A national postal operator moves parcels between docks and sorting halls in trailer trains. Night drivers are scarce. It needs a stand-on tow tractor that runs routes by itself, leaves its train unattended, and can still be driven by any member of staff who steps on.

It works indoors on level, dry concrete, among people on foot. The operator buys by open tender and scores whole-life cost. Its own workshops maintain the fleet, so worn parts must come off with hand tools, and bearings and seals must be standard sizes.

The maker builds welded industrial vehicles. It can't cut curved gear teeth, and may spend €60,000 on tooling.

| Item | Target or limit |
|---|---|
| Volume | 150 a year |
| Tender price | €75,000 without battery |
| Towed load | 4,500 kg, rolling resistance 2 % of weight |
| Speed, straight ahead | at least 1.8 m/s |
| Shift | 8 h on one charge, 1.2 kW mean |
| Operator's battery | 24 V, 510 Ah, 400 kg, 787 × 310 × 578 mm, exchanged sideways |
| Trailer drawbar | 50 × 50 mm, eye for a 25 mm pin, 203 mm above the floor, swings 80° each way |
| Pull on hitch | 3,300 N |
| Length × width × height | 1,850 × 1,250 × 2,300 mm |
| Mass with battery | 1,300 kg |
| Turning radius over bodywork | 1.6 m |
| Steps in the floor | 12 mm |
| Rider | 1,300 N on the platform, 900 N against the grips |
| Stop with full train | within 4 m of detecting a person, on any side |
| Safety | ISO 3691-4, stop functions to PL d |
| Air | 5 to 40 °C |

# The design

## What the train asks for

At the mass limit, tractor, rider and train weigh 5,930 kg. Rolling takes 5,930 × 9.81 × 0.02 = 1.16 kN. I aim for 2 m/s, so that a worn tyre still gives 1.8.

A 0.7 m/s² stop from 2 m/s takes 2² / (2 × 0.7) = 2.9 m. That leaves 1.1 m, or 0.55 s, for detection and reaction. A shift takes 1.2 × 8 = 9.6 kWh of the battery's 12.2 kWh.

## Fitting a long battery into a short tractor

| Choice | Taken | Rejected |
|---|---|---|
| Wheels | One front wheel drives and steers 90° each way; two trail | A steered axle at 60°, on the same 940 mm wheelbase, swings the bumper corner at 1,605 mm. Two driven wheels double motor, gears, brake and inverter |
| Battery | Across the frame, in a 318 mm bay | Lengthwise it adds 477 mm: 2,130 mm, over the limit |
| Traction motor | Upright on the steering axis, fixed to the frame | Turning with the wheel, its heavy leads would twist through 180° |
| Large covers | Vacuum-formed | An injection mould for a hood 800 mm wide would take most of the tooling money |

From the front come bumper, drive bay, battery, rider and hitch. At full lock the tractor turns about the middle of its rear axle, and the bumper corner swings at √(250² + 1,395²) = 1,417 mm.

## A gear case that turns under a fixed motor

A 19/71 spur pair and a 10/44 bevel pair give 16.4:1. The bevels have straight teeth, finished with a ball mill, because the maker can't make spiral ones. Their hardening distortion stays in the flanks, so noise is a risk: a first pair must be run under load before release, and lapped if loud.

The gear case hangs in a bought slewing ring. Its lid is the 126-tooth steering gear, turned by a 21-tooth pinion.

| Axis | Needed | Available |
|---|---|---|
| Traction | 1.163 kN × 0.127 m = 148 Nm | 178 Nm rated; 450 Nm peak, or 3.5 kN at the tyre |
| Steering at rest | 0.7 × 14.1 kN × 19 mm = 188 Nm, as if this wheel carried tractor and rider at the mass limit | 255 Nm rated; the gearbox allows 480 Nm |
| Hitch pin | Lifts freely once the pull is off | 500 N; at friction 0.15 on both sides it frees a pull of 1.7 kN |

The 45 Nm brake puts 740 Nm on the wheel shaft, so two keys drive the crown wheel.

Peak pull needs 3.54 / 0.6 = 5.9 kN on the drive wheel at friction 0.6. The hitch pull takes 3,300 × 203 / 940 = 0.7 kN off it. Ballast plates therefore flank it. The wheel load must be weighed: below 6.6 kN at rest, it needs more ballast.

## Holding a rider who is thrown forward

The grips end 505 mm above the top of the neck bearing. There 900 N gives 454 Nm, and 74 MPa in the 40 mm hollow spindle. The spindle runs in two ball bearings in an aluminium turret. A spring centres the tiller, and a lever meets hard stops at 60°.

## Letting go of a train unattended

A 25 mm pin stands in double shear between two 15 mm plates, 64 mm apart. At 3,300 N it bends with 3,300 × 79 / 4 = 65 Nm, or 44 MPa.

An actuator lifts the pin positively but lowers it only through a spring, so a finger in the jaw meets an estimated 55 N at most. One sensor confirms that the pin has gone through; another looks for the drawbar's eye.

## Seeing people, and not tipping

One scanner looks out of the bumper, one stands at each rear corner, and one looks back under the drawbar. Four stop buttons back them up. The motor makes the controlled stop; the brake falls afterwards.

At 2 m/s and 45° of steer the tractor would corner at 2² × 0.5 / 0.94 = 2.1 m/s², or 0.22 g. It tips at an estimated 0.26 g, which leaves too little for braking in the turn. The safety controller therefore allows 2 m/s only up to 10° of steer, and 0.5 m/s beyond 24°.

## Materials and processes for 150 a year

| Pieces | Material | Process, and what it asks |
|---|---|---|
| Frame, bumper, brackets | S235 | Laser-cut, folded, welded; flat blanks |
| Drive deck | S235, 20 mm | Laser-cut and milled; bolted in, so welding can't draw its bores |
| Hitch plates | S355 | Laser-cut; pin holes drilled in line after welding |
| Gear case | Ductile iron | Sand-cast round one core; draft, and 3 mm to machine |
| Gear case cover, wheel hubs | Ductile iron | Turned from bar |
| Bevels, spur pair, steering pinion | 16MnCr5 | Turned, hobbed or ball-milled, case-hardened |
| Steering gear, wheel shaft, hitch pin | 42CrMo4 | Turned or milled; the gear is hobbed |
| Spindle, bearing cartridge, rear axles | C45 | Turned |
| Mast, tiller stem, handlebar, screen arm | S235 tube | Sawn, or bent at one 55 mm radius |
| Hood, computer housing, backrest | ABS sheet | Vacuum-formed; draft and wide radii |
| Tiller head, shrouds, dash cover, camera pod | PA12 | Powder-printed; no tools |
| Power panel; bus bars; toe flap | Aluminium; copper; NBR | Laser-cut |

Motors, slewing ring, bearings, seals, tyres, actuator, scanners, cameras, computer and controllers are bought.

## Cables

At rated power the battery gives 150 + 20 + 17 = 187 A, through 70 mm² leads and a 250 A fuse. The battery connector stands outside the right flank and unplugs upward.

The tiller's wires rise through its hollow spindle. Rear looms pass under the battery in conduit. A sealed duct carries looms and air from the drive bay to the computer, away from battery gas.

## Assembly and service

Weld and coat the frame; fit ballast, rear wheels and rollers; bolt in the drive deck. The gear case is shimmed on the bench and hung from below. Power panel, motors, top deck, tiller and mast follow, then rider's area and hitch, then bumper and covers. Last, the battery rolls in, is plugged in and is shut in by its gates.

At full lock, with the bumper's face off, a window through front plate and bumper back gives a socket access to the drive wheel's five bolts. The worn tyre comes off with its hub. Changing a tyre or a pressed bearing takes a press, so I supply wheels, gear case and tiller turret as exchange units, with tyres and bearings already pressed in place.

## Check against the brief

| Target | Verdict |
|---|---|
| 150 a year; tooling €60,000 | Not costed; formed, cut and printed pieces serve it |
| €75,000 | Not costed; one drive wheel, flat plates and straight bevels serve it. Tooling, price and the whole-life cost that the tender scores must be worked out |
| 4,500 kg | Met on torque: 178 against 148 Nm. Grip to be tested |
| 1.8 m/s | Met: 2.0, and 1.9 on a tyre worn to 244 mm |
| 8 h | Met by calculation on a new battery, using 78 % of its charge. Missed on one aged to 80 % of its capacity: 9.6 / 9.8 = 98 %, where a lead-acid battery should give no more than 80 %. The operator must be asked whether it will exchange such batteries within the shift |
| Battery | Met: 4 mm free before and behind it; it rolls out sideways |
| Drawbar | Met: at 90° it clears the hitch plate by 33 mm |
| 3,300 N pull | Strength met: 44 MPa in the pin, and 1,650 × 131 / 6,133 = 35 MPa in the rear plate above the tail scanner's notch; S235, the weaker steel, yields at 225. The motor's peak gives 3.54 − 0.25 = 3.3 kN at the hitch; grip stays open until the wheel is weighed |
| Size | Met: 1,656 × 958 × 2,061 mm, screw heads included |
| 1,300 kg | Met: 1,136 kg |
| 1.6 m radius | Met: 1.42 m |
| 12 mm steps | Clearance met: 22 mm under the gear case, 17 mm on a worn tyre. Climbing from a standstill with the train is missed: the drive wheel needs friction tan(25.1° + 8.5°) = 0.66, not 0.6. A run-up or larger wheels must be worked out, then tested |
| Rider | Tiller spindle met, 74 MPa of C45's 305 at yield; top deck and platform to be tested |
| Stop within 4 m | To be tested; the ramp alone takes 2.9 m |
| ISO 3691-4, PL d | To be tested; PL d must also be calculated for each stop function |
| 5 to 40 °C | To be tested: at endless rated pull in 45 °C air the winding reaches an estimated 157 °C, and the inverter cuts back from 160 °C |
| Hand tools, standard sizes | Partly missed: the drive wheel comes off by five bolts, and worn tyres and pressed bearings leave with their exchange units, for which the operator pays with a larger stock of spares; whether it agrees must be asked. Bearings and seals have standard sizes, but the slewing ring hasn't. Before release a catalogue ring must be chosen for the wheel's load and pull, and steering gear, drive deck and the height between them worked out anew for its bores and bolt circles; the model doesn't have it |

Beside the computer housing, which must lift off, the screen would reach 224 mm beyond the right flank and could strike people on foot. It therefore stands over the hood, on a straight arm from the mast, and ends 34 mm inside the flank. Two trade-offs remain. The tractor must slacken the drawbar before it uncouples. Tight turns are slow. Slackening must be tried with a full train, and the operator asked whether its routes allow such turns.

design.py (build123d, millimetres) builds the pieces and their assembly, and ends with product, the parts list, where each made piece names the folder of its shop programs. Its other words: bodies: what moves as one, the first standing still; joins: how the copies of a body hold; joints: a tree, each at 0 in the pose drawn; holds_by: the pair that keeps a setting, or hand, or load; stops: copies that meet at the end of a range; couples: gears, screws, belts and cables; rolls: how it runs on the floor; springs: their two ends; order: each copy with the way it comes from, and how far; show: about six seconds of the product at work; along: threaded on before the wire is fixed; carries: the load of its use; yearly: how many are made in a year; spec: the ratings, loads, sizes and flows of such a product; drives: what moves each axis; harnesses: wires and cables with their ends, holds and runs, cut to length. Part 1 of 6:

FILE: design.py
"""Autonomous stand-on tow tractor, 4,500 kg. y = 0 is the bumper's face, +y the rear."""
import functools
from math import acos, asin, atan2, cos, degrees, hypot, pi, radians, sin, tan

from build123d import *


def ring(radius, angles, centre=(0, 0)):
    return [(centre[0] + radius * cos(radians(a)), centre[1] + radius * sin(radians(a))) for a in angles]


def evenly(count, start=0):
    return [start + 360 * k / count for k in range(count)]


def both(*spots):
    return [(side * x, y) for x, y in spots for side in SIDES]


def corners(dx, dy, centre=(0, 0)):
    return [(centre[0] + i * dx, centre[1] + j * dy) for j in SIDES for i in SIDES]


def shifted(spots, by):
    return [(x + by[0], y + by[1]) for x, y in spots]


SIDES = (1, -1)
PITCH = {3: 0.5, 4: 0.7, 5: 0.8, 6: 1, 8: 1.25, 10: 1.5, 12: 1.75, 16: 2, 18: 1, 25: 1.5}  # ISO 261 coarse; M18 is the IEC 60947-5-2 sensor thread, M25 the IEC 60423 conduit thread
CLEAR = {3: 3.4, 4: 4.5, 5: 5.5, 6: 6.6, 8: 9, 10: 11, 12: 13.5, 16: 17.5}  # ISO 273 medium
LEAD_IN, WASHER = 0.8, (6.4, 18, 1.6)  # ISO 7093 M6
LEAD_ANGLE = 20  # at the mouth of a seat for an O-ring (ISO 3601-2), a lip seal (DIN 3760) or a bearing
SHIM = 1  # the middle one of a set in steps of 0.05, chosen on fitting
LUG_D, LUG_L, LUG_THREAD = 20, 30, 12  # the stop pins of steering and tiller
LENGTH, WIDTH, HEIGHT = 1653, 958, 2061

# Frame
HALF, SIDE_T, GROUND = 400, 15, 57
INNER = HALF - SIDE_T
FRONT_Y, FRONT_T, SKIRT_Z = 235, 15, 258
# One window runs through front plate and bumper back. At 70 degrees of steer a socket reaches the wheel's top bolt through the scanner slot;
# at full lock, with only the bumper's face off, it reaches them under the scanner
SERVICE_WINDOW, SERVICE_Z = (220, 90), 145
BULK_Y, WALL_T = 650, 12
BAY_Y, WALL_Y, WALL_Z, WALL_SHOULDER, WALL_HALF = BULK_Y + WALL_T, 980, 832, 760, 362
SILL_Z, GATE_POST_Y = 190, 1010
HUMP_FOOT, HUMP_Y, HUMP_Z, FENDER_T = 1305, 1345, 222, 6
REAR_Y, REAR_T, REAR_Z = 1515, 20, 290
ARCH_Z = 110  # between the rails the rear plate ends here, and the tail scanner looks out under it
CHEEK_Y, CHEEK_T, CHEEK_R, CHEEK_IN = 532, 8, 12, 240
HAND_HOLE, HAND_HOLE_SIZE = (599, 755), (76, 56)
TOP_Z, TOP_T, TOP_HALF = 836, 12, 370
DECK_Z = TOP_Z + TOP_T
WEB_X, WEB_T, WEB_NOSE = 262, 20, 370
WEB_BOLTS = both(*[(WEB_X + WEB_T / 2, y) for y in (388, 520, 625)])
TENON, TENON_Y, TENON_PLAY = (40, 12), 570, 0.4  # on each web, it locates the drive deck
RAIL_X, RAIL_T = 283, 12
FLOOR_Z, FLOOR_T, FLOOR_END, MAT_T, BELLY_T = 176, 8, 1450, 10, 6
BELLY_PLAY = 1  # on each side of the rear belly's tail, in the rear plate's arch
PILLAR, PILLARS = 30, both((115, 340))
CORNER_T, CORNER_END = 4, 460
BALLAST, BALLAST_AT = (320, 180, 40), (420, 159)
BALLAST_BOLTS = shifted(both((100, 0)), BALLAST_AT)
TOP_SCREWS = both((345, 555), (345, 630))
FLOOR_SCREWS = both((RAIL_X + RAIL_T / 2, 1015), (RAIL_X + RAIL_T / 2, 1270))
SILL_WAYS, WALL_WAYS, WAY_D = both((330, 100)), both((200, 100)), 40
NOSE_WAY, DRIVE_WAY = (235, 215), (235, 400)
LOOM_WINDOW, LOOM_WINDOW_Z, WAY_R = (300, 38), 805, 15
DUCT_HALF, DUCT_END, DUCT_Z, DUCT_T = 165, 778, (775, 845), 4  # shuts the looms' way to the computer off from the battery's gas
STRAP_AT, MAT_LEAD, SMALL_WAY = (0, 1200), (-120, 1180), 26

# Battery bay
BATTERY, BATTERY_POLES = (787, 310, 578), [(0, 45), (0, 95)]
ROLLER_D, ROLLER_L, ROLLERS = 50, WALL_Y - BAY_Y - SHIM, both((110, 167), (310, 167))
BATTERY_Y, BATTERY_Z = (BAY_Y + WALL_Y) / 2, ROLLERS[0][1] + ROLLER_D / 2
GATE_L, GATE_Z, GATE_T, GATE_Y = 340, (160, 367), 6, 830
GATE_SCREWS = [(-130, 175), (0, 175), (130, 175)]
GATE_PAD, GATE_PAD_Z = (280, 30), 211  # each presses on the battery with 1.5 kN, against 1 kN in the hardest turn
LEDGE, LEDGE_Z, LEDGE_SCREWS = (40, 60, 6), BATTERY_Z + BATTERY[2] + 4, both((300, WALL_Z - 15))  # an angle, whose foot lies over the battery's rim

# Bumper
NOSE_HALF, NOSE_ANGLE, NOSE_END, NOSE_Z, NOSE_T, NOSE_R = 250, 55, 328, (71, 318), 5, 8
NOSE_SIDE = HALF + NOSE_T + 1
SLOT_Z, SLOT_RUN = (141, 191), 160
WINDOW, WINDOW_Z = (76, 28), 272
LID_T, RIB_T, SHELF_T, NOSE_BACK_T = 3, 20, 15, 10
RIB_Z, SHELF_Z = NOSE_Z[1] - LID_T - RIB_T, 80
NOSE_BACK_Y = FRONT_Y - NOSE_BACK_T
NOSE_SCREW_X, FACET_SCREW, NOSE_SCREW_Z = 226, 196, (SHELF_Z + SHELF_T / 2, RIB_Z + RIB_T / 2)
LID_EDGE = [(0, 236), (200, 249)]
RIB_WINDOW = [(90, 50), (225, 50), (320, 190), (90, 190)]
LID_SCREWS = both((36, 64), (66, 205))
NOSE_BOLTS = both((300, 125), (300, 230))
SCANNER_Y, SCANNER_Z, SCANNER_SCREWS = 110, 285, corners(35, 35)
HANGER_T, HANGER_SCREWS = 4, both((75, 250))
CAMERA, CAMERA_SCREWS, CAMERA_Y = (90, 26, 26), both((22, 0)), 22
CHIN_HALF, CHIN_T, CHIN_Y = 198, 8, 15  # the lip under the bumper, level with the frame's underside
FLAP_HALF, FLAP_T, FLAP_Z, FLAP_SCREWS = 160, 5, (35, SHELF_Z - 3), both((45, 67), (135, 67))  # a rubber toe flap hangs from it, and folds back over sills

# Hood: plan ovals are (half width, y of the nose, fullness); character lines are (x, z) or (x, depth)
HOOD_WALL, HOOD_CENTRE, HOOD_END, HOOD_Z = 4, 560, 530, (262, 850)
HOOD_TOP = TOP_Z + HOOD_WALL
HOOD_FOOT, HOOD_WAIST, HOOD_LIP = (400, 241, 2.6), (400, 265, 2.4), (222, 268, 2.7)
HOOD_SKIRT = [(0, 2), (300, 6), (380, 6), (394, 0)]
HOOD_SILL = [(0, 322), (222, 322), (348, 620)]
HOOD_PANEL = [(0, 380), (216, 380), (336, 650)]
HOOD_BROW = [(0, 642), (168, 642), (210, 696), (340, 706)]
HOOD_CREASE = [(0, 752), (100, 756), (243, 764), (327, 778), (365, 796), (386, 820), (397, 836)]
HOOD_SHOULDER = [(0, 772), (100, 772), (140, 768), (243, 776), (327, 796), (360, 822), (378, HOOD_TOP)]
HOOD_SCOOP = [(0, 0.1), (92, 0.1), (125, 0.7), (243, 0.6), (327, 0.5), (378, 0.35)]  # the ledge beside the raised nose, as a share of the way from waist to lip
HOOD_RECESS = [(0, 20), (170, 22), (300, 19), (350, 0)]
HOOD_RECESS_FOOT = [(0, 8), (60, 9), (216, 19), *HOOD_RECESS[2:]]  # keeps the skin 10 clear of the ring gear
HOOD_SCREW, HOOD_TAB_T = (516, 280), 6
NOSE_TAB, NOSE_TAB_X = (20, 32), 122
BADGE, BADGE_Z = (250, 226, 48), 675
STOP_AT, STOP_BASE_H, STOP_STEM = (288, 503), 42, 25  # M25 x 1.5 stem
STOP_NUT, STOP_SEAT, TONGUE_W = (32, 6), 38, 58  # the stem's nut drops into a hole in the cheek's tongue, and locates the hood
DASH, DASH_Y, DASH_DRAFT, DASH_SCREWS = (210, 48, 20), 612, 12, both((52, 0))

# Computer housing
TRAY_T, TRAY_HALF, TRAY_Y = 6, 330, 640
TRAY_Z = DECK_Z + TRAY_T
HOUSING, HOUSING_Y, HOUSING_R, HOUSING_WALL, DRAFT = (612, 276, 164), 830, 48, 3, 4
HOUSING_RIM = (660, 316)
HOUSING_SCREWS = corners(319, 100, (0, HOUSING_Y))
TRAY_SCREWS, TRAY_BOLTS = both((80, 651), (220, 651)), both((180, 812))
KEY_AT, BUNG_AT, BUNG_D = (870, 897), (782, 913), 12
VENT_D, VENTS, VENT_ROWS = 10, [(x, 0) for x in range(-225, 226, 25)], (20, 50)  # let out the warm air, which comes up the duct from the drive bay
TRAY_SLOT, TRAY_SLOT_Y = (270, 60), 735
TRAY_UNITS = {"Computer": ((-212, 865), (140, 150, 85)), "Network switch": ((0, 885), (250, 90, 60)),  # place, size
              "Safety controller": ((205, 895), (120, 70, 85)), "Converter": ((250, 765), (60, 80, 40)), "Sensor fuses": ((192, 742), (40, 40, 40))}

# Backrest, rear post, scanner cages
BACK_HALF, BACK_Y, BACK_Z, BACK_EDGE_Z, BACK_WALL, BACK_R = 374, 1451, (226, 1270), 1226, 4, 20
PANEL_T = 4
BACK_END = REAR_Y + PANEL_T
BACK_TRIM = 2  # the backrest's trimmed rim stays so far ahead of the rear post
HOLLOW_HALF, HOLLOW = 245, 18
SCOOP_HALF, SCOOP_Z, SCOOP_Y, SCOOP_RIM_R = 170, (950, 1045), 1500, 10
UPRIGHT, UPRIGHT_X, UPRIGHT_Z = (20, 60), 272, (ARCH_Z, 1200)
UPRIGHT_BOLTS, BACK_SCREWS, PANEL_SCREWS = (135, 260), (700, 1150), (420, 760, 1000, 1180)
SIDE_STOP = (1492, 920)
CAGE_AT, CAGE_R, CAGE_Z, CAGE_T = (421, 1380), 58, (235, 411), 5
CAGE_MID = sum(CAGE_Z) / 2
CAGE_SCREWS, CAGE_WAY = (CAGE_MID - 30, CAGE_MID + 30), (316, CAGE_MID)
CAGE_PLATE_Z, CAGE_RING_Z, CAGE_RING_T, CAGE_POST, CAGE_POSTS = 370, 301, 6, (7, 10), ring(50, (0, 90, 270))
CAGE_FOOT, CAGE_FOOT_AT = (8, 14), (HALF - SIDE_T / 2, CAGE_AT[1])
CORNER_SCREWS = corners(25, 25)
TAIL_AT, TAIL_Z, TAIL_HALF = (194, 1492), 188, 40  # the scanner that looks back under the drawbar lies inside the frame, out of the drawbar's swing
TAIL_COVER, TAIL_COVER_AT = (132, 66), (TAIL_AT[0], 145)
TAIL_SCREWS = shifted(both((54, 0)), TAIL_COVER_AT)
POST, POST_WALL, POST_X, POST_Z = 40, 3, -344, (980, 1438)
POST_WAY, UPRIGHT_WAY_Z = (POST_X, 1170), 830
POST_Y, CAP_T = BACK_END + POST / 2, 6
POD, POD_LIP, POD_SCREWS, REAR_EYE_SCREWS = (134, 72, 72), (3, 10), corners(46, 22), both((26, 17))
BEACON_SCREWS = ring(18, evenly(3, 90))

# Hitch
HITCH_Z, JAW_GAP, JAW_T, HITCH_T, PIN_D, PIN_LIFT = 203, 64, 15, 20, 25, 100
HITCH_Y, FINGER_GAP = REAR_Y + REAR_T, 25  # ISO 13854
PIN_Y, PIN_Z, PIN_L = LENGTH - 40, HITCH_Z + JAW_GAP / 2 + 1 - PIN_LIFT, 160
PIN_PROFILE = [(PIN_D / 2 - 2, 0), (PIN_D / 2 - 0.15, 3), (PIN_D / 2 - 0.15, PIN_L - 1), (PIN_D / 2 - 1.15, PIN_L)]
# The actuator lifts the pin by a dowel in a slotted sleeve, but lowers it only through a spring. Whatever lies in the jaw
# meets 55 N at most, the pin's weight included, and a hand lifts the pin off it with or without power
SLEEVE_D, SLEEVE_Z, HITCH_DOWEL, SLEEVE_SLOT = 30, HITCH_Z + JAW_GAP / 2 + JAW_T + FINGER_GAP, 6, 6.5
PIN_SPRING_D, PIN_SPRING_WIRE, PIN_SPRING_FREE, PIN_SPRING_FITTED = 23, 1.6, 200, 150
PIN_TOP, ROD_EYE = PIN_Z + PIN_L, 24
ROD_Z = PIN_TOP + PIN_SPRING_FITTED
SLEEVE_TOP = ROD_Z + ROD_EYE
DOWEL_Z = PIN_TOP - 10, ROD_Z + ROD_EYE / 2  # in the pin's unhardened end and in the sleeve
DOWEL_WALL, DOWEL_SLIT, DOWEL_PRESS = 1.2, 0.5, 0.01  # ISO 8752 spring pins: they come 0.4 to 0.7 oversize, and are drawn as they sit
HITCH_BOLTS, LIFT_Z, LIFT_PILOT, LIFT_SCREWS = both((95, 140), (95, 262)), SLEEVE_TOP + PIN_LIFT + FINGER_GAP, 32, corners(24, 24)
LIFT_BORE, LIFT_H = PIN_LIFT + 70, PIN_LIFT + 120
HITCH_WAY = (0, LIFT_Z + JAW_T + LIFT_H - 20)
SENSOR_D, SENSOR_WAY = 18, 32
HITCH_SENSORS = {"Drawbar sensor": ((-20, 186), -3, 36),  # place, how far its face stands out of the hitch plate, length; it looks past the pin at an eye on the lower jaw
                 "Pin sensor": ((0, 142), 12, 50)}  # under the lower jaw, it sees only a pin that has gone right through

# Mast and screen
MAST, MAST_WALL, MAST_Y, FOOT_T = (80, 60), 5, 314, 12
LIDAR_H, LIDAR_SCREWS = 76, corners(44, 44)
MAST_Z = (DECK_Z + FOOT_T, HEIGHT - LIDAR_H - CAP_T)
MAST_WAY = (56, 38)
MAST_FRONT = MAST_Y - MAST[1] / 2
FOOT_BOLTS, GUSSET, GUSSET_T = both((59, 318), (59, 405)), (80, 112), 8
CARRIER_T, CARRIER_SCREWS = 4, both((22, 1340), (22, 1600))
CARRIER = [(44, 1228), (44, 1616), (-44, 1616), (-44, 1465), (-112, 1465), (-112, 1350), (-152, 1340), (-152, 1274), (-44, 1274), (-44, 1228)]
CARRIER_Y = MAST_FRONT - CARRIER_T
EYE_Z, BOX_Z, HORN_Z, SPEAKER_AT, LAMP_Z, LAMP_Y = 1520, 1412, 1272, (-118, 1310), 1197, 204
FITTINGS = [(0, EYE_Z), (0, BOX_Z), (0, HORN_Z), SPEAKER_AT]
FITTING_SCREWS, FITTING_SINK = both((25, 0)), 9.2
EYE_WAY_Z = 1665
SPOT, SPOT_TILT = (126, 66, 52), 17  # the lamp swings in its yoke, and two bolts clamp it; so set, its spot falls 3.7 m ahead of the bumper
YOKE_HALF, YOKE_W, YOKE_T, SPOT_SCREWS = 66, 30, 4, both((18, LAMP_Z))
BOX_HALF, BOX_SCREWS = 44, [(0, 21), (0, 46)]
LENSES = both((30, 0))
ARM_D, ARM_WALL, ARM_R = 28, 3, 55
SCREEN, SCREEN_TILT, SCREEN_FOOT = (290, 217, 34), 31, (-366, MAST_Y, 1025)  # the middle of its lower edge: inside flank and bumper, ahead of the stop button, and high enough for the hood to slide out under it
VESA = corners(37.5, 37.5)  # VESA 75
SCREEN_OUT = Vector(-cos(radians(SCREEN_TILT)), 0, sin(radians(SCREEN_TILT)))
SCREEN_UP = Vector(sin(radians(SCREEN_TILT)), 0, cos(radians(SCREEN_TILT)))
SCREEN_BACK = Vector(*SCREEN_FOOT) + SCREEN_UP * SCREEN[1] / 2 - SCREEN_OUT * SCREEN[2]
ARM_WAY_Z = SCREEN_BACK.Z - (-MAST[0] / 2 - SCREEN_BACK.X) * tan(radians(SCREEN_TILT))  # where the arm's axis meets the mast's side

# Tiller: turned steps are (diameter, from, to); shell rows are (z, half width, front, back, corner radius)
TILLER_Y, TILLER_SWING, THROTTLE_SWING = 500, 60, 30
TURRET = [(70.8, -3, 0), (136, 0, 96)]
TURRET_BORE = [(61.99, -3, 16.2), (56, 16.2, 66), (79.99, 66, 84), (100, 84, 96)]  # 6206 and 6208 seats; the lower ring stands 0.2 off its shoulder
LOWER_BEARING, UPPER_BEARING = (30, 42, 62, 16), (40, 54, 80, 18)  # bore, inner ring, outside, width; 900 N on the grips loads them with 6.8 and 7.7 kN, of 11.2 and 19
TURRET_SCREWS = ring(56, evenly(4, 45))
SQUARE, SQUARE_END, SPRING_D, SPRING_WIRE, SPRING_FREE = 20.4, -24, 18, 2, 80
# The nut clamps lever, sensor hub and lower inner ring against the 38 shoulder, so that none of its force passes the balls
SPINDLE = [(20, -52, -43.5), (18, -43.5, -41), (24.98, -41, 1), (30.01, 1, 16), (38, 16, 66), (40.01, 66, 84), (48, 84, 88), (96, 88, 98)]
SPINDLE_BORE = [(12, -52, 58), (16, 58, 98)]
DISC_Z, DISC_T, DISC_SCREWS = DECK_Z + SPINDLE[-1][2], 10, corners(36, 12)
STEM, STEM_WALL, STEM_Z, STEM_WAY_Z, STEM_CAP_T = (50, 40), 4, (DISC_Z + DISC_T, 1264), 1249, 10
BAR_Z = STEM_Z[1] + STEM_CAP_T + ARM_D / 2
BAR_FEEDS, BAR_BENDS, BAR_CAP = (40, 110, 76), (14, 156), (38, 1.5)
SHROUD = [(STEM_Z[0], 54, -42, 42, 32), (1010, 45, -34, 34, 22), (1080, 37, -28, 28, 14), (1239, 35, -27, 27, 14)]
SHROUD_SCREWS = (1060, 1200)
HEAD = [(1240, 42, -38, 36, 18), (1290, 56, -38, 38, 22), (1335, 92, -36, 38, 26), (1363, 96, -34, 38, 26), (1391, 46, -32, 40, 16), (1450, 44, -26, 44, 14), (1486, 40, -14, 44, 12)]
SHELL_WALL, HEAD_SCREWS = 3, both((62, 1350), (26, 1322))
WING_Z, WING_X, WING_R, WING_T = 1436, 50, 35, 22
THROTTLE_SCREWS, WING_SQUARE, WING_SEAT = both((16, 29)), 7, 16
HORN_KEY, HORN_KEY_Y, HORN_KEY_Z = (68, 38), 33, 1405
SWITCH_NECK, SWITCH_FLANGE, SWITCH_PLAY = (40, 12), (46, 16), 0.3  # the head's halves close in the groove of the belly switch
LEVER_Z, LEVER_T, LEVER_R, LEVER_W, ANCHOR_R, TILLER_STOP_R = DECK_Z - 42, 8, 66, 20, 165, 60
TILLER_STOP_ANGLE = TILLER_SWING + degrees(asin((LEVER_W + LUG_D) / 2 / TILLER_STOP_R))
TILLER_STOPS = ring(TILLER_STOP_R, (TILLER_STOP_ANGLE, -TILLER_STOP_ANGLE), (0, TILLER_Y))
LUG_TAILS = {"Steering stop pin": LUG_THREAD, "Tiller stop pin": TOP_T - 1}  # lengths of thread; the tiller's ends short of the turret's seat
SPRING_FITTED = ANCHOR_R - 5 - LEVER_R
ANGLE_SCREWS, ANGLE_HUB = ring(42, (90, 270)), 36

# Drive unit: x and y from the steering axis, z from the floor
STEER_Y, WHEELBASE, STEER_SWING = 455, 940, 90
TYRE, TYRE_PRESS = (254, 76, 159), 0.2  # the drum beside it lies 22 inside its tread; it is changed at 244 across
AXLE_Z = TYRE[0] / 2
SPUR_M, SPUR_TEETH, SPUR_Z, SPUR_W = 2, (19, 71), 292, 22
BEVEL_M, BEVEL_TEETH, BEVEL_SHIFT, BEVEL_W, BEVEL_RUN_OUT = 4, (10, 44), 0.4, 24, (2.6, 4.5)
BEVEL_CROWNING = 0.015  # each flank falls away so much toward both ends of its tooth; cut but not drawn, like the root radius
STEER_M, STEER_TEETH, BACKLASH = 3, (21, 126), 0.2
LAY_X = SPUR_M * sum(SPUR_TEETH) / 2
STEER_A = STEER_M * sum(STEER_TEETH) / 2
PAN_X, PAN_R, PAN_RIM, PAN_Z, CASE_WALL = 68, 101, 120, (260, 330), 10
PAN_BOLTS, PAN_DOWELS = ring(110.5, (40, 75, 110, 142, -142, -110, -75, -40), (PAN_X, 0)), ring(110.5, (93, -93), (PAN_X, 0))
PAN_TAP, SEAT_TAP, DOWEL_DEPTH, DRILL_POINT = 19, 14, 14, 118
# A round dowel locates the ring gear and a diamond pin clocks it; the pin's lands lie across the line between them, whose length may stray by 0.09
PAN_DOWEL, DOWEL_SEAT = (10, 24), 11
DIAMOND_SHANK, DIAMOND_D, DIAMOND_LAND, DIAMOND_WAIST = 10.03, 9.96, 2, 7  # its shank is 10 s6, its head 10 e8
CAST_STOCK, CAST_DRAFT, LEG_BORE, LEG_END = 3, 1.2, 68, 213
LEG_R, SEAT_Z, DRUM_R, DRUM_X, SNOUT_R, SNOUT_X = 44, 274, 105, (44, 142), 46, 18
CASE_BORES = [(54, SNOUT_X, 22), (62, 22, 32), (67.96, 32, 56), (180, 114, DRUM_X[1])]  # seal 50 x 62, 32008 cup, cover pilot
SEAL_LEAD = 1.2
CASE_LEADS = [(CASE_BORES[1][0], CASE_BORES[1][2], SEAL_LEAD), (CASE_BORES[2][0], DRUM_X[0] + CASE_WALL, 3.5), (CASE_BORES[3][0], DRUM_X[1], 3)]  # bore, mouth, length
COVER_SCREWS = ring(97.5, evenly(8, 22.5))
COVER = [(179.88, 132, DRUM_X[1]), (2 * DRUM_R, DRUM_X[1], 152), (92, 152, 176)]
COVER_BORE = [(67.96, 132, 152), (60, 152, 170)]
COVER_GROOVE = (175.3, 135, 139)  # O-ring 175 x 3
OIL_PLUGS = [(0, -70), (0, 70)]  # drain, and the drum's bleed
FILLER_X, FILLER_Z, FILLER_FLAT = 185, 312, 298  # filled to this plug, the oil covers the layshaft's bearings and reaches the spur pair
CARTRIDGE = [(67.97, 221, SEAT_Z + SHIM), (98, SEAT_Z + SHIM, 282)]
CARTRIDGE_BORE = [(54.96, 221, 238), (49, 238, 265), (54.96, 265, 282)]  # two 32006 cups
CARTRIDGE_SCREWS = ring(41.5, evenly(4, 45))
LAYSHAFT = [(32, 215, 218.5), (37, 218.5, 221), (30.02, 221, 281), (24.99, 281, 311), (18, 311, 314), (20, 314, 324)]
SHAFT_ABUTMENT, LAY_ABUTMENT = 46, 36  # the most that may bear on the small face of a 32008 X and a 32006 X cone, inside its cage
LAY_SPACER = [(LAY_ABUTMENT, *CARTRIDGE_BORE[1][1:])], [(30.1, *CARTRIDGE_BORE[1][1:])]  # its length sets the cones' preload, and it takes the nut's force
AXLE = [(44.96, -12, 0), (104, 0, 14), (50, 14, 29), (SHAFT_ABUTMENT, 29, 32), (40.01, 32, 151)]
WHEEL_BOLTS = ring(40, evenly(5, 90))
HUB = [(TYRE[2] + TYRE_PRESS, -TYRE[1] / 2, TYRE[1] / 2)]
HUB_BORE = [(130, -TYRE[1] / 2, AXLE[0][1]), (45, *AXLE[0][1:]), (130, 0, TYRE[1] / 2)]
CROWN_HUB, CROWN_BACK = (60, 62, 132), 128
# Crown wheel and spur wheel slide on cold, so that they come off again for another shim. Shaft bolt and lock nut clamp them, and two keys
# drive each: 161 and 149 MPa at the brake's 740 and 168 Nm. The motor pinion is a light press, drawn on cold by its screw
CROWN_BORE, MOTOR_SHAFT, KEY_PAIR = [(40.03, *CROWN_HUB[1:])], 16.01, (0, 180)
WEB_HOLE, PULLER_HOLES = 14, ring(46, (90, 270))  # in the crown wheel for a puller's hooks, in the spur wheel for the cartridge's screws
SHAFT_BEARING, LAY_BEARING = (40, 68, 19), (30, 55, 17)  # 32008 X and 32006 X
SHAFT_WASHER = CLEAR[12], SHAFT_ABUTMENT, 8  # it bridges the shaft's end, and passes the bolt's whole force to the cone
SHAFT_SPACER = [(50, 51, CROWN_HUB[1] - SHIM)], [(40.1, 51, CROWN_HUB[1] - SHIM)]
MOTOR_PINION = SPUR_M, SPUR_TEETH[0], [(SPUR_M * (SPUR_TEETH[0] + 2), SPUR_Z - 2, SPUR_Z + SPUR_W + 2)], 16  # module, teeth, steps, bore
SPUR_WHEEL = SPUR_M, SPUR_TEETH[1], [(40, CARTRIDGE[1][2], SPUR_Z), (SPUR_M * (SPUR_TEETH[1] + 2), SPUR_Z, SPUR_Z + SPUR_W)], 25
STEER_PINION = STEER_M, STEER_TEETH[0], [(STEER_M * (STEER_TEETH[0] + 2), PAN_Z[1], 358)], 20
ENCODER_PINION = STEER_M, STEER_TEETH[0], [(STEER_M * (STEER_TEETH[0] + 2), 334, 350)], 10
ENCODER_KEY, ENCODER_WASHER, BREATHER_AT, PAN_BOLT_Z = (10, 12, 342.5), (4.3, 16, 1.5), (65, 0), PAN_Z[1] + 9
RING_T, SLEW, SLEW_H, SLEW_Z = 20, (160, 222, 295), 35, 348
NOSE_SEAL = (80, 100, 10)
SLEW_INNER, SLEW_OUTER = ring(92, evenly(8, 0)), ring(135, evenly(8, 22.5))
DRIVE_Z, DRIVE_T, DRIVE_HALF, SLEW_PILOT = 382, 20, 292, 3
PILLAR_FEET, PILLAR_SINK = shifted(PILLARS, (0, -STEER_Y)), (18, 11)
MOTOR_Z, MOTOR_H, MOTOR_D, MOTOR_PILOT = DRIVE_Z + DRIVE_T, 238, 180, 110
MOTOR_BOLTS, BRAKE_SCREWS, BRAKE_H = ring(103, evenly(4, 45)), ring(66, evenly(3, 90)), 58
TACHO_SCREWS, HUB_GRUB_Z, PHASE_X, PHASE_Z = ring(36, (0, 180)), BRAKE_H + 33, 112, (515, 545, 575)
CROWN_KEY, SPUR_KEY, MOTOR_KEY, STEER_KEY, BRAKE_KEY = (40, 63, 97), (25, 28, 296), (16, 20, 303), (20, 22, 344), (20, 22, MOTOR_Z + MOTOR_H + 18)  # shaft, length, place
RING_BORES = [(SLEW[1] + 0.15, SLEW_Z), (NOSE_SEAL[1], SLEW_Z - NOSE_SEAL[2]), (NOSE_SEAL[0] + 4, PAN_Z[1])]
GEARMOTOR_AT, ENCODER_AT = ring(STEER_A, (180, 140))
GEARMOTOR_PILOT, GEARMOTOR_BOLTS = 70, ring(55, evenly(4, 45))
ENCODER_PILOT, ENCODER_SCREWS = 36, ring(35, evenly(3, 90))
DECK_BORES = [((0, 0), MOTOR_PILOT), (GEARMOTOR_AT, GEARMOTOR_PILOT), (ENCODER_AT, ENCODER_PILOT)]
DECK_VENT, DECK_VENT_AT = 4.5, (0, -102)  # the breather's way out of the slewing ring, beside the motor's flange
FAN_AT, FAN_SCREWS = (205, 125), corners(35.75, 35.75)  # 80 mm fan
LUG_R = 165
STEER_LUG, DECK_LUGS = ring(LUG_R, [270])[0], ring(LUG_R, (10, 170))

# Rear wheels
REAR_TYRE, TRACK = (200, 70, 140), 680
REAR_AXLE = (STEER_Y + WHEELBASE, REAR_TYRE[0] / 2)
REAR_HUB = [(REAR_TYRE[2] + TYRE_PRESS, -35, 35)]
REAR_HUB_BORE = [(51.99, -35, -20), (46, -20, 20), (51.99, 20, 35)]  # two 6205 seats
WHEEL_SPACER, BEARING_SPACER = (([(32, 0, length)], [(25.1, 0, length)]) for length in (9.7, 40))
REAR_PIN, KEEPER_R = [(60, -6, 0), (24.96, 0, HALF - RAIL_X)], 22

# Power panel: places are (x, z)
POWER_T, POWER_Z, POWER_HALF = 10, (480, 765), 378
POWER_Y, STUD_H, STUD_L = BULK_Y - POWER_T, 70, 14
POWER_SCREWS = both((366, 753), (165, 492))
POWER_UNITS = {"Inverter": ((280, 570), (180, 140, STUD_H)), "Main fuse": ((260, 705), (90, 36, STUD_H)), "Contactor": ((110, 705), (70, 60, STUD_H)),
               "Fuse block": ((-20, 705), (80, 70, STUD_H)), "Steering controller": ((-300, 555), (130, 100, 45))}
STUDS = {"Inverter": {"U": (-20, -55), "V": (-20, -25), "W": (-20, 5), "B+": (-55, 48), "B-": (65, 48)},
         "Main fuse": {"in": (32, 0), "out": (-32, 0)}, "Contactor": {"in": (20, 0), "out": (-20, 0)},
         "Fuse block": {"feed": (20, 26), "switched": (20, 0), "return": (-20, -20)}}
BUS_W, BUS_T, BUS_WASHER = 20, 4, (8.4, 16, 1.6)  # 80 mm2 of copper; ISO 7089 M8
BUS_BARS = {"Supply bar": [("Main fuse", "out"), ("Contactor", "in"), ("Fuse block", "feed")], "Drive bar": [("Fuse block", "switched"), ("Contactor", "out"), ("Inverter", "B+")]}
BOARD_AT, EAR = (-265, 690), 7
# The SB350 stands on the outside of the right cheek, in free air below the cells' tops and no farther out than the corner scanners; its plug pulls straight up by a handle
SOCKET_AT, SOCKET, SOCKET_L, SOCKET_LAP, SOCKET_SCREWS = (597, 510), (70, 33), 108, 33, [(0, 15), (0, 50)]  # (y, z) of its foot
LEAD_WINDOW, LEAD_WINDOW_AT, PULL, PULL_BAR, PULL_LEAN = (70, 70), (SOCKET_AT[0], 460), (112, 100), 12, 24
SOCKET_DETENT = 0.5  # the sprung contacts of the two halves click over each other; drawn as beads
BOARD, BOARD_HOLES, STANDOFF = (160, 100, 1.6), corners(75, 45) + [(0, 45), (0, -45)], 10
SOCKETS = {  # the interface board's sockets, no two of one size: place, and nets from pin 1 on
    "J1": ((-18, -38), "+24V GND".split()),
    "J2": ((55, -38), "KEY CANH CANL TACHO_A TACHO_B GND ENABLE +24A FAN EDM2 EDM3 SAFE COIL RUN".split()),
    "J3": ((67, -1), "KEY TACHO_A TACHO_B GND SAFE TACHO_C TACHO_D GND BRAKE2 BRAKE1".split()),
    "J4": ((21, -38), "KEY CANH CANL ENABLE GND CANH CANL KEY".split()),  # in one row
    "J5": ((-24, 38), "+5V GND THROTTLE1 +5V GND ANGLE1 +5V HORN_KEY +5V BELLY1 STOP_A0 BELLY2 REF5 REF0 THROTTLE2 REF5 REF0 ANGLE2".split()),
    "J6": ((14, 38), "+24A HORN LAMP SOUNDER".split()),
    "J7": ((-54, 38), "STOP_A0 STOP_A1 STOP_B0 STOP_B1 STOP_A1 STOP_A2 STOP_B1 STOP_B2".split()),
    "J8": ((-50, -38), "STOP_A2 STOP_A3 STOP_B2 STOP_B3 STOP_A3 STOP_A4 STOP_B3 STOP_B4 MAT1 MAT2 KEY PIN_UP KEY PIN_DOWN GND KEY DRAWBAR GND BEACON +24A HITCH1 HITCH2".split()),
    "J9": ((48, 38), "KEY_FEED KEY KEY CANH CANL GND STOP_A0 STOP_B0 STOP_A4 STOP_B4 MAT1 MAT2 TACHO_C TACHO_D PIN_DOWN CANH CANL ENABLE GND OSSD1 EDM0 OSSD2 EDM3 SAFE_SEEN".split()),
    "J10": ((-2, 7), "REF5 REF0 THROTTLE2 ANGLE2 BELLY2 RUN".split()),
}

# Sockets of the bought units: plug, place and way out in the unit's own frame, and nets from pin 1 on
FIELD_NETS = " ".join(f"FIELD_{pair}{k}" for pair in "ABCD" for k in (1, 2))  # four complementary pairs pick one of 16 fields; straight, three bands each way, three in reverse and coupling take 11
SCANNER_NETS = {n: f"SCAN{n}+ 0VS SCAN{n}_A SCAN{n}_B {FIELD_NETS}" for n in (1, 2, 3, 4)}
SCANNER_FEEDS, CHECK_NETS = " ".join(f"SCAN{n}+" for n in SCANNER_NETS), " ".join(SOCKETS["J10"][1])
THROTTLE_NETS, ANGLE_NETS, BELLY_NETS = "+5V GND THROTTLE1 REF5 REF0 THROTTLE2", "+5V GND ANGLE1 REF5 REF0 ANGLE2", "+5V BELLY1 STOP_A0 BELLY2"
SAFETY_NETS = "STOP_A0 STOP_B0 STOP_A4 STOP_B4 MAT1 MAT2 TACHO_C TACHO_D PIN_DOWN GND ENABLE EDM0 OSSD1 EDM3 OSSD2 SAFE_SEEN"
HITCH_NETS, PIN_NETS, DRAWBAR_NETS, BRAKE_NETS = "HITCH1 HITCH2 KEY PIN_UP", "KEY GND PIN_DOWN", "KEY GND DRAWBAR", "SAFE BRAKE1 BRAKE2"
HALL_NETS, STEER_PHASES, WINDING_NETS = "HALL+ HALL- HALL1 HALL2 HALL3 HOLD+ HOLD-", "STEER_U STEER_V STEER_W", "KTY+ KTY-"
LAN = {"computer": -100, "screen": -78, "lidar": -56, "mast camera": -34, "rear camera": 56, "bumper camera": 78, "safety": 100}
PORTS = {
    "Inverter": {"control": ("Micro-Fit 2x4", (-90, 30, 25), (-1, 0, 0), "KEY CANH CANL ENABLE TACHO_A TACHO_B GND RUN"),
                 "winding": ("Deutsch 2", (-90, -15, 25), (-1, 0, 0), WINDING_NETS)},
    "Contactor": {"coil": ("Deutsch 4", (-18, -30, 28), (0, -1, 0), "SAFE COIL EDM2 EDM3")},
    "Fuse block": {"lower": ("Mega-Fit 2x2", (20, -35, 25), (0, -1, 0), "+24V GND STEER+ GND"), "upper": ("Mega-Fit 2x1", (-20, 35, 30), (0, 1, 0), "TRAY+ GND")},
    "Steering controller": {"control": ("Micro-Fit 2x2", (0, 30, 45), (0, 0, 1), "KEY CANH CANL ENABLE"), "supply": ("Mega-Fit 2x1", (65, 0, 25), (1, 0, 0), "STEER+ GND"),
                            "motor": ("Mega-Fit 2x2", (45, -28, 45), (0, 0, 1), STEER_PHASES), "halls": ("Micro-Fit 2x4", (45, 10, 45), (0, 0, 1), HALL_NETS)},
    "Steering encoder": {"bus": ("M12 5", (0, 0, 52), (0, 0, 1), "SCREEN KEY GND CANH CANL")},  # CiA 303 pin order
    "Motor encoder": {"signal": ("M12 8", (-21, 21, 17), (-1, 1, 0), "KEY GND TACHO_A TACHO_B TACHO_C TACHO_D")},
    "Brake body": {"coil": ("M8 3", (-33, 66, 38), (-1, 2, 0), BRAKE_NETS)},
    "Computer": {"supply": ("pluggable 3.81 5", (70, -55, 62), (1, 0, 0), "+24S 0VS CANH CANL GND"), "lan": ("RJ45", (30, -75, 30), (0, -1, 0), "")},
    "Network switch": {"supply": ("pluggable 3.81 2", (10, 25, 60), (0, 0, 1), "+24S 0VS"), **{name: ("RJ45", (x, -45, 30), (0, -1, 0), "") for name, x in LAN.items()}},
    "Safety controller": {"control": ("Micro-Fit 2x11", (-25, 20, 85), (0, 0, 1), f"SAFETY+ 0VS {SAFETY_NETS} CANH CANL AUTO MANUAL"), "lan": ("RJ45", (-25, -35, 25), (0, -1, 0), ""),
                          "checks": ("Micro-Fit 2x5", (25, 20, 85), (0, 0, 1), f"{CHECK_NETS} {SCANNER_FEEDS}"),
                          **{f"scanner {n}": (f"Micro-Fit 2x{n + 5}", (x, -34, 66), (0, -1, 0), SCANNER_NETS[n]) for n, x in enumerate((-44, -19, 9, 40), 1)}},
    "Sensor fuses": {"all": ("pluggable 3.81 6", (0, 0, 40), (0, 0, 1), f"+24S SAFETY+ {SCANNER_FEEDS}")},
    "Converter": {"all": ("pluggable 5.08 9", (0, 0, 40), (0, 0, 1), "TRAY+ GND KEY +24S 0VS +24S 0VS +24S 0VS")},
    "Front scanner": {"all": ("M12 12", (56, 20, -45), (1, 0, 0), "")},
    "Corner scanner": {"all": ("M12 12", (-38, 0, -35), (-1, 0, 0), "")},
    "Bumper camera": {"lan": ("M12 8", (45, 0, -13), (1, 0, 0), "")},
    "Rear camera": {"lan": ("M12 8", (0, 5, 0), (0, 0, -1), "")},
    "Mast camera": {"lan": ("M12 8", (0, 56, 50), (0, 1, 0), "")},
    "Lidar": {"lan": ("M12 8", (0, 0, 0), (0, 0, -1), "")},
    "Screen": {"lan": ("M12 8", (0, 0, 0), (0, 0, -1), "")},
    "Junction box": {"trunk": ("M12 4", (0, 0, 0), (0, 0, -1), "+24A HORN LAMP SOUNDER"), "lamp": ("M8 3", (22, -50, 76), (0, -1, 0), "+24A LAMP"),
                     "horn": ("M8 3", (-25, -50, 76), (0, -1, 0), "+24A HORN"), "speaker": ("M8 3", (-BOX_HALF, 0, 24), (-1, 0, 0), "+24A SOUNDER")},
    "Stop switch": {"contacts": ("M8 4", (0, 0, -14), (0, 0, -1), "")},
    "Stop base": {"contacts": ("M12 4", (0, 0, -14), (0, 0, -1), "")},
    "Hitch actuator": {"all": ("M12 4", (0, -19, LIFT_H - 20), (0, -1, 0), HITCH_NETS)},
    "Drawbar sensor": {"all": ("M8 3", (0, 0, HITCH_SENSORS["Drawbar sensor"][2]), (0, 0, 1), DRAWBAR_NETS)},
    "Pin sensor": {"all": ("M8 4", (0, 0, HITCH_SENSORS["Pin sensor"][2]), (0, 0, 1), "KEY SPARE GND PIN_DOWN")},  # IEC 60947-5-2 pin order
    "Throttle sensor": {"signal": ("Micro-Fit 2x3", (-14, 4, -21), (0, 0, -1), THROTTLE_NETS)},
}
PLUGS = {"M8": (11, 11, 7), "M12": (15, 15, 9), "RJ45": (13.5, 13, 13), "Deutsch 2": (11, 16, 14), "Deutsch 4": (15.5, 16, 14),  # width, height, depth
         "Mega-Fit 2x1": (12.7, 7.3, 11), "Mega-Fit 2x2": (12.7, 13, 11), "pluggable 5.08 9": (45.7, 15, 8),
         **{f"Micro-Fit 2x{n}": (3 * n + 0.9, 6.9, 6) for n in range(2, 12)}, **{f"pluggable 3.81 {n}": (3.81 * n + 0.8, 11, 6) for n in (2, 5, 6)}}
COLLAR = 3


# ---------------------------------------------------------------- features that many pieces share
MIDDLE = [(0, 0)]
UP = (Align.CENTER, Align.CENTER, Align.MIN)
DOWN = (Align.CENTER, Align.CENTER, Align.MAX)


def mirrored(half):
    """A whole outline from its +x half."""
    return half + [(-x, y) for x, y in reversed(half) if x]


def outline(points, radius=0):
    """A polygon, its corners rounded."""
    area = sum(a[0] * b[1] - a[1] * b[0] for a, b in zip(points, points[1:] + points[:1]))
    with BuildSketch() as sketch:
        Polygon(*(points if area > 0 else points[::-1]), align=None)
        if radius:
            fillet(sketch.vertices(), radius)
    return sketch.sketch


def rods(spots, d, start, end, plane=Plane.XY):
    """Cylinders square to a plane: holes when subtracted, bosses when added."""
    low = min(start, end)
    return [Solid.make_cylinder(d / 2, abs(end - start), Plane(plane.from_local_coords((u, v, low)), plane.x_dir, plane.z_dir)) for u, v in spots]


def drill(spots, d, start, end, plane=Plane.XY):
    add(rods(spots, d, start, end, plane), mode=Mode.SUBTRACT)


def boss(spots, d, start, end, plane=Plane.XY):
    add(rods(spots, d, start, end, plane))


def tap(spots, d, start, end, plane=Plane.XY):
    """Blind tapped holes, drilled three pitches deeper."""
    drill(spots, d, start, end, plane)
    drill(spots, d - PITCH[d], start, end + 3 * PITCH[d] * (1 if end > start else -1), plane)


def lead_in(spot, d, mouth, length, plane=Plane.XY):
    """A cone at the mouth of a bore that opens along the plane's z."""
    foot = Plane(plane.from_local_coords((*spot, mouth - length)), plane.x_dir, plane.z_dir)
    add(Solid.make_cone(d / 2, d / 2 + length * tan(radians(LEAD_ANGLE)), length, foot), mode=Mode.SUBTRACT)


def pad(shape, start, end, plane=Plane.XY, mode=Mode.ADD):
    """Extrudes a sketch between two levels over a plane."""
    extrude(plane.offset(start) * shape, amount=end - start, dir=plane.z_dir, mode=mode)


def oblong(w, h, radius=0, at=(0, 0)):
    return outline(shifted(mirrored([(w / 2, -h / 2), (w / 2, h / 2)]), at), radius)


def level_y(y):
    """The plane across the tractor at y: its x and y are the tractor's x and z, and it looks forward."""
    return Plane.XZ.offset(-y)


def block(x, y, z):
    return Solid.make_box(x[1] - x[0], y[1] - y[0], z[1] - z[0], Plane((x[0], y[0], z[0])))


def ears(wide, deep):
    """The fixing holes of a boxed unit."""
    return corners(wide / 2 - 10, deep / 2 + EAR) if wide > 100 else [(0, side * (deep / 2 + EAR)) for side in SIDES]


def feet(units):
    return [spot for at, size in units.values() for spot in shifted(ears(*size[:2]), at)]


def stud_spots(bar):
    return [shifted([STUDS[unit][name]], POWER_UNITS[unit][0])[0] for unit, name in BUS_BARS[bar]]


def stepped(steps, inside=False, lead=LEAD_IN):
    """(r, z) along turned steps, with a lead-in on every outer corner."""
    way, points = -1 if inside else 1, []
    for k, (d, z0, z1) in enumerate(steps):
        for z, beside, toward in ((z0, k - 1, 1), (z1, k + 1, -1)):
            drop = way * (d - steps[beside][0]) / 2 if 0 <= beside < len(steps) else 2 * lead
            edge = [(d / 2 - way * lead, z), (d / 2, z + toward * lead)][::toward]
            points += edge if drop > 1.5 * lead else [(d / 2, z)]
    return points


def half_section(steps, bore=()):
    """The section of a turned piece; a bore that ends short is blind."""
    low, high = steps[0][1], steps[-1][2]
    inside = stepped(bore, True) if bore else [(0, low), (0, high)]
    if bore and bore[-1][2] < high:
        inside = inside[:-2] + [(bore[-1][0] / 2, bore[-1][2]), (0, bore[-1][2]), (0, high)]
    return outline(stepped(steps) + inside[::-1])


def turned(steps, bore=()):
    with BuildPart() as part:
        with BuildSketch(Plane.XZ):
            add(half_section(steps, bore))
        revolve(axis=Axis.Z)
    return part.part


def spun(points, radius=0):
    """A body of revolution about Z from (r, z) corners; those off the axis are rounded."""
    with BuildPart() as part:
        with BuildSketch(Plane.XZ) as section:
            add(outline(points))
            if radius:
                fillet([v for v in section.vertices() if v.X > 0.01], radius)
        revolve(axis=Axis.Z)
    return part.part


def folded(points, t, r):
    """The section of a bent sheet: points on its outside, anticlockwise, with the metal on their left."""
    line = [Vector(*p) for p in points]
    left = [(b - a).normalized().rotate(Axis.Z, 90) for a, b in zip(line, line[1:])]
    mitres = [(m + n) / (1 + m.dot(n)) for m, n in zip(left[:1] + left, left + left[-1:])]
    inside = [p + m * t for p, m in zip(line, mitres)]
    with BuildSketch() as sketch:
        with BuildLine():
            FilletPolyline(*line, radius=r + t)
            FilletPolyline(*inside, radius=r)
            Line(line[0], inside[0])
            Line(line[-1], inside[-1])
        make_face()
    return sketch.sketch


def box_tube(size, wall, length):
    with BuildPart() as part:
        with BuildSketch():
            RectangleRounded(*size, 2 * wall)
            RectangleRounded(size[0] - 2 * wall, size[1] - 2 * wall, wall, mode=Mode.SUBTRACT)
        extrude(amount=length)
    return part.part


def sleeve(bore, d, length):
    with BuildPart() as part:
        Cylinder(d / 2, length, align=UP)
        Hole(bore / 2)
    return part.part


def half_tooth(module, teeth, r, shift=0):
    """Half the angle that a 20 degree involute tooth takes at radius r."""
    pitch, pressure = module * teeth / 2, radians(20)
    roll = acos(min(pitch * cos(pressure) / r, 1))
    thick = module * (pi / 2 + 2 * shift * tan(pressure)) - BACKLASH
    return thick / 2 / pitch + tan(pressure) - pressure - tan(roll) + roll


def gear_outline(module, teeth):
    """An involute spur gear with a tooth on +x."""
    root, tip = module * (teeth / 2 - 1.25), module * (teeth / 2 + 1)
    foot = max(root, module * teeth / 2 * cos(radians(20)))
    edges = []
    for k in range(teeth):
        spot = lambda r, side, n=k: ring(r, [360 * n / teeth + side * degrees(half_tooth(module, teeth, r))])[0]
        for side in SIDES:
            edges.append(Edge.make_three_point_arc(spot(foot, side), spot(0.55 * foot + 0.45 * tip, side), spot(tip, side)))
            if foot > root:
                edges.append(Edge.make_line(spot(root, side), spot(foot, side)))
        edges += [Edge.make_line(spot(tip, -1), spot(tip, 1)), Edge.make_line(spot(root, 1), spot(root, -1, k + 1))]
    return Face(Wire(edges))


KEYS = {10: (3, 3, 1.8, 1.4), 16: (5, 5, 3, 2.3), 20: (6, 6, 3.5, 2.8), 25: (8, 7, 4, 3.3), 40: (12, 8, 5, 3.3)}  # DIN 6885: width, height, depth in shaft and hub


def keyway(d, z0, z1):
    return block((0, d / 2 + KEYS[d][3]), (-KEYS[d][0] / 2, KEYS[d][0] / 2), (z0, z1))


def key(d, length, z=0):
    """A parallel key as it lies in the +x side of a shaft; it also cuts its own seat."""
    width, height, depth, _ = KEYS[d]
    with BuildPart() as part:
        with BuildSketch(Plane.YZ.offset(d / 2 - depth)):
            with Locations((0, z)):
                SlotOverall(length, width, rotation=90)
        extrude(amount=height)
    return part.part


def key_pair(shape):
    return [Rot(0, 0, angle) * shape for angle in KEY_PAIR]

# ---------------------------------------------------------------- formed covers
def blended(line, x, blend):
    """The value of a polyline at x, its kinks blended."""
    def straight(u):
        u = min(max(u, line[0][0]), line[-1][0])
        return next(a[1] + (b[1] - a[1]) * (u - a[0]) / (b[0] - a[0]) for a, b in zip(line, line[1:]) if u <= b[0])
    return sum(straight(x + blend * k / 4) for k in range(-4, 5)) / 9


def along(line, x):
    """One of the hood's character lines at x."""
    return blended(line, x, min(14, (HALF - x) / 4))


def oval(plan, angle):
    """How far a plan oval lies from the hood's centre, at an angle from straight ahead."""
    half, nose, n = plan
    return (abs(sin(radians(angle)) / half) ** n + abs(cos(radians(angle)) / (HOOD_CENTRE - nose)) ** n) ** (-1 / n)


def hood_plane(angle):
    out = Vector(sin(radians(angle)), -cos(radians(angle)), 0)
    return Plane((0, 0, 0), out, out.cross(Vector(0, 0, 1)))


def hood_profile(angle):
    """The hood's outside in one radial plane: the two ends, and three points for each rounded character line."""
    foot, waist, lip = (oval(plan, angle) for plan in (HOOD_FOOT, HOOD_WAIST, HOOD_LIP))
    x = waist * abs(sin(radians(angle)))
    on_wall = lambda z, depth=0: Vector(foot + (waist - foot) * (z - HOOD_Z[0]) / (HOOD_CREASE[0][1] - HOOD_Z[0]) - depth, z)
    skirt, deep, brow, crease, scoop = (along(line, x) for line in (HOOD_SKIRT, HOOD_RECESS, HOOD_BROW, HOOD_CREASE, HOOD_SCOOP))
    lean = min((waist - lip) / 8, 10)
    lines = [(on_wall(HOOD_Z[0] - 30, -skirt), 0), (on_wall(HOOD_Z[0] + 16, -skirt), 5), (on_wall(HOOD_Z[0] + 30), 5),
             (on_wall(along(HOOD_SILL, x)), 12), (on_wall(along(HOOD_PANEL, x), along(HOOD_RECESS_FOOT, x)), 12), (on_wall(brow - 20, deep), 9),
             (on_wall(brow), 9), (on_wall(crease), 4 + 1.4 * lean), (Vector(waist - scoop * (waist - lip), along(HOOD_SHOULDER, x)), 4 + 1.4 * lean),
             (Vector(lip + lean, HOOD_TOP), 6), (Vector(lip - 3 * lean, 4 * HOOD_Z[1] - 3 * HOOD_TOP), 0)]
    points = [lines[0][0]]
    for (before, _), (corner, size), (after, _) in zip(lines, lines[1:], lines[2:]):
        points += [corner + (before - corner).normalized() * size, corner, corner + (after - corner).normalized() * size]
    return points + [lines[-1][0]]


def hood_section(angle, wall):
    """A radial section of the solid that lies one wall inside the hood's skin."""
    plane, points = hood_plane(angle), hood_profile(angle)
    left, right = ([hood_plane(a).from_local_coords(p) for p in hood_profile(a)] for a in (angle - 1, angle + 1))
    inward = [(b - a).normalized().rotate(Axis.Z, 90) for a, b in zip(points, points[1:])]
    moved = []
    for p, m, n, a, b in zip(points, inward[:1] + inward, inward + inward[-1:], left, right):
        run = plane.to_local_coords(b) - plane.to_local_coords(a)
        moved.append(p + (m + n) / (1 + m.dot(n)) * wall * hypot(1, run.dot((m + n).normalized()) / run.Z))
    core = [moved[-1], Vector(20, moved[-1].Y), Vector(20, moved[0].Y), moved[0]]
    edges = []
    for k in range(0, len(moved) - 1, 3):
        edges.append(Edge.make_line(moved[k], moved[k + 1]))
        if k + 3 < len(moved):
            edges.append(Edge.make_bezier(*moved[k + 1:k + 4]))
    return plane * Wire(edges + [Edge.make_line(a, b) for a, b in zip(core, core[1:])])


@functools.cache
def hood_body(wall=0):
    return Solid.make_loft([hood_section(2.5 * k, wall) for k in range(-36, 37)])


def hood_side(side):
    """The hood's skin at its lower fixing screw, z outward, about the hood's centre."""
    half, nose, n = HOOD_FOOT
    x = lambda y: half * (1 - (-y / (HOOD_CENTRE - nose)) ** n) ** (1 / n)
    y = HOOD_SCREW[0] - HOOD_CENTRE
    slope = x(y + 0.5) - x(y - 0.5)
    return Plane((side * x(y), y, HOOD_SCREW[1]), (side * slope, 1, 0), (side, -slope, 0))


def make_hood():
    with BuildPart() as part:
        add(hood_body())
        add(block((-2 * HALF, 2 * HALF), (-HOOD_CENTRE, HOOD_END - HOOD_CENTRE), HOOD_Z), mode=Mode.INTERSECT)
        add(hood_body(HOOD_WALL), mode=Mode.SUBTRACT)
        drill(both((STOP_AT[0], STOP_AT[1] - HOOD_CENTRE)), STOP_STEM + 2, TOP_Z - 5, HOOD_TOP + 5)
        for side in SIDES:
            drill(MIDDLE, 7, -10, 5, hood_side(side))
    return part.part


def make_badge():
    """A blank plate that follows the hood's nose."""
    top, bottom, high = BADGE
    with BuildPart() as part:
        for z in (-high / 2, high / 2):
            share = (BADGE_Z + z - HOOD_Z[0]) / (HOOD_CREASE[0][1] - HOOD_Z[0])
            skin = lambda out: [ring(oval(HOOD_FOOT, a) * (1 - share) + oval(HOOD_WAIST, a) * share + out, [a - 90])[0] for a in range(-28, 29, 4)]
            with BuildSketch(Plane.XY.offset(z)):
                with BuildLine():
                    back, face = Spline(*skin(0)), Spline(*skin(4))
                    Line(back @ 0, face @ 0)
                    Line(back @ 1, face @ 1)
                make_face()
        loft()
        with BuildSketch(Plane.XZ):
            add(outline(mirrored([(bottom / 2, 1 - high / 2), (top / 2, high / 2 - 1)]), 6))
        extrude(amount=HOOD_CENTRE, mode=Mode.INTERSECT)
    return part.part


@functools.cache
def housing_body(wall=0, rim=HOUSING_RIM):
    """The computer housing's dome on a slab, one wall inside its skin."""
    length, width, height = HOUSING
    with BuildPart() as part:
        with BuildSketch():
            Rectangle(length - 2 * wall, width - 2 * wall)
        extrude(amount=height - wall, taper=DRAFT)
        fillet(part.edges().filter_by(lambda e: e.center().Z > 1), HOUSING_R - wall)
        with Locations((0, 0, HOUSING_WALL - wall)):
            Box(*rim, 20, align=DOWN)
        foot = part.faces().filter_by(Plane.XY).sort_by(Axis.Z)[1].inner_wires()[0]
        fillet(foot.edges(), 4 + wall)
    return part.part


def end_wall(at):
    """The housing's end wall at (y, z), z outward."""
    z = at[1] - TRAY_Z
    return Plane((HOUSING[0] / 2 - z * tan(radians(DRAFT)), at[0] - HOUSING_Y, z), (0, 1, 0), (cos(radians(DRAFT)), 0, sin(radians(DRAFT))))


def vent_plane(angle):
    """Through the axis of the housing's rear shoulder, z outward at an angle above the level."""
    z = HOUSING[2] - HOUSING_R
    return Plane((0, HOUSING[1] / 2 - z * tan(radians(DRAFT)) - HOUSING_R, z), (1, 0, 0), (0, cos(radians(angle)), sin(radians(angle))))


def make_computer_housing():
    with BuildPart() as part:
        add(housing_body())
        add(housing_body(HOUSING_WALL, (HOUSING_RIM[0] + 20, HOUSING_RIM[1] + 20)), mode=Mode.SUBTRACT)
        drill(shifted(HOUSING_SCREWS, (0, -HOUSING_Y)), CLEAR[5], -1, 10)
        drill(MIDDLE, 22.5, -8, 2, end_wall(KEY_AT))  # IEC 60947 22 mm hole
        drill(MIDDLE, BUNG_D, -8, 2, end_wall(BUNG_AT))
        for angle in VENT_ROWS:
            drill(VENTS, VENT_D, HOUSING_R - 10, HOUSING_R + 5, vent_plane(angle))
    return part.part
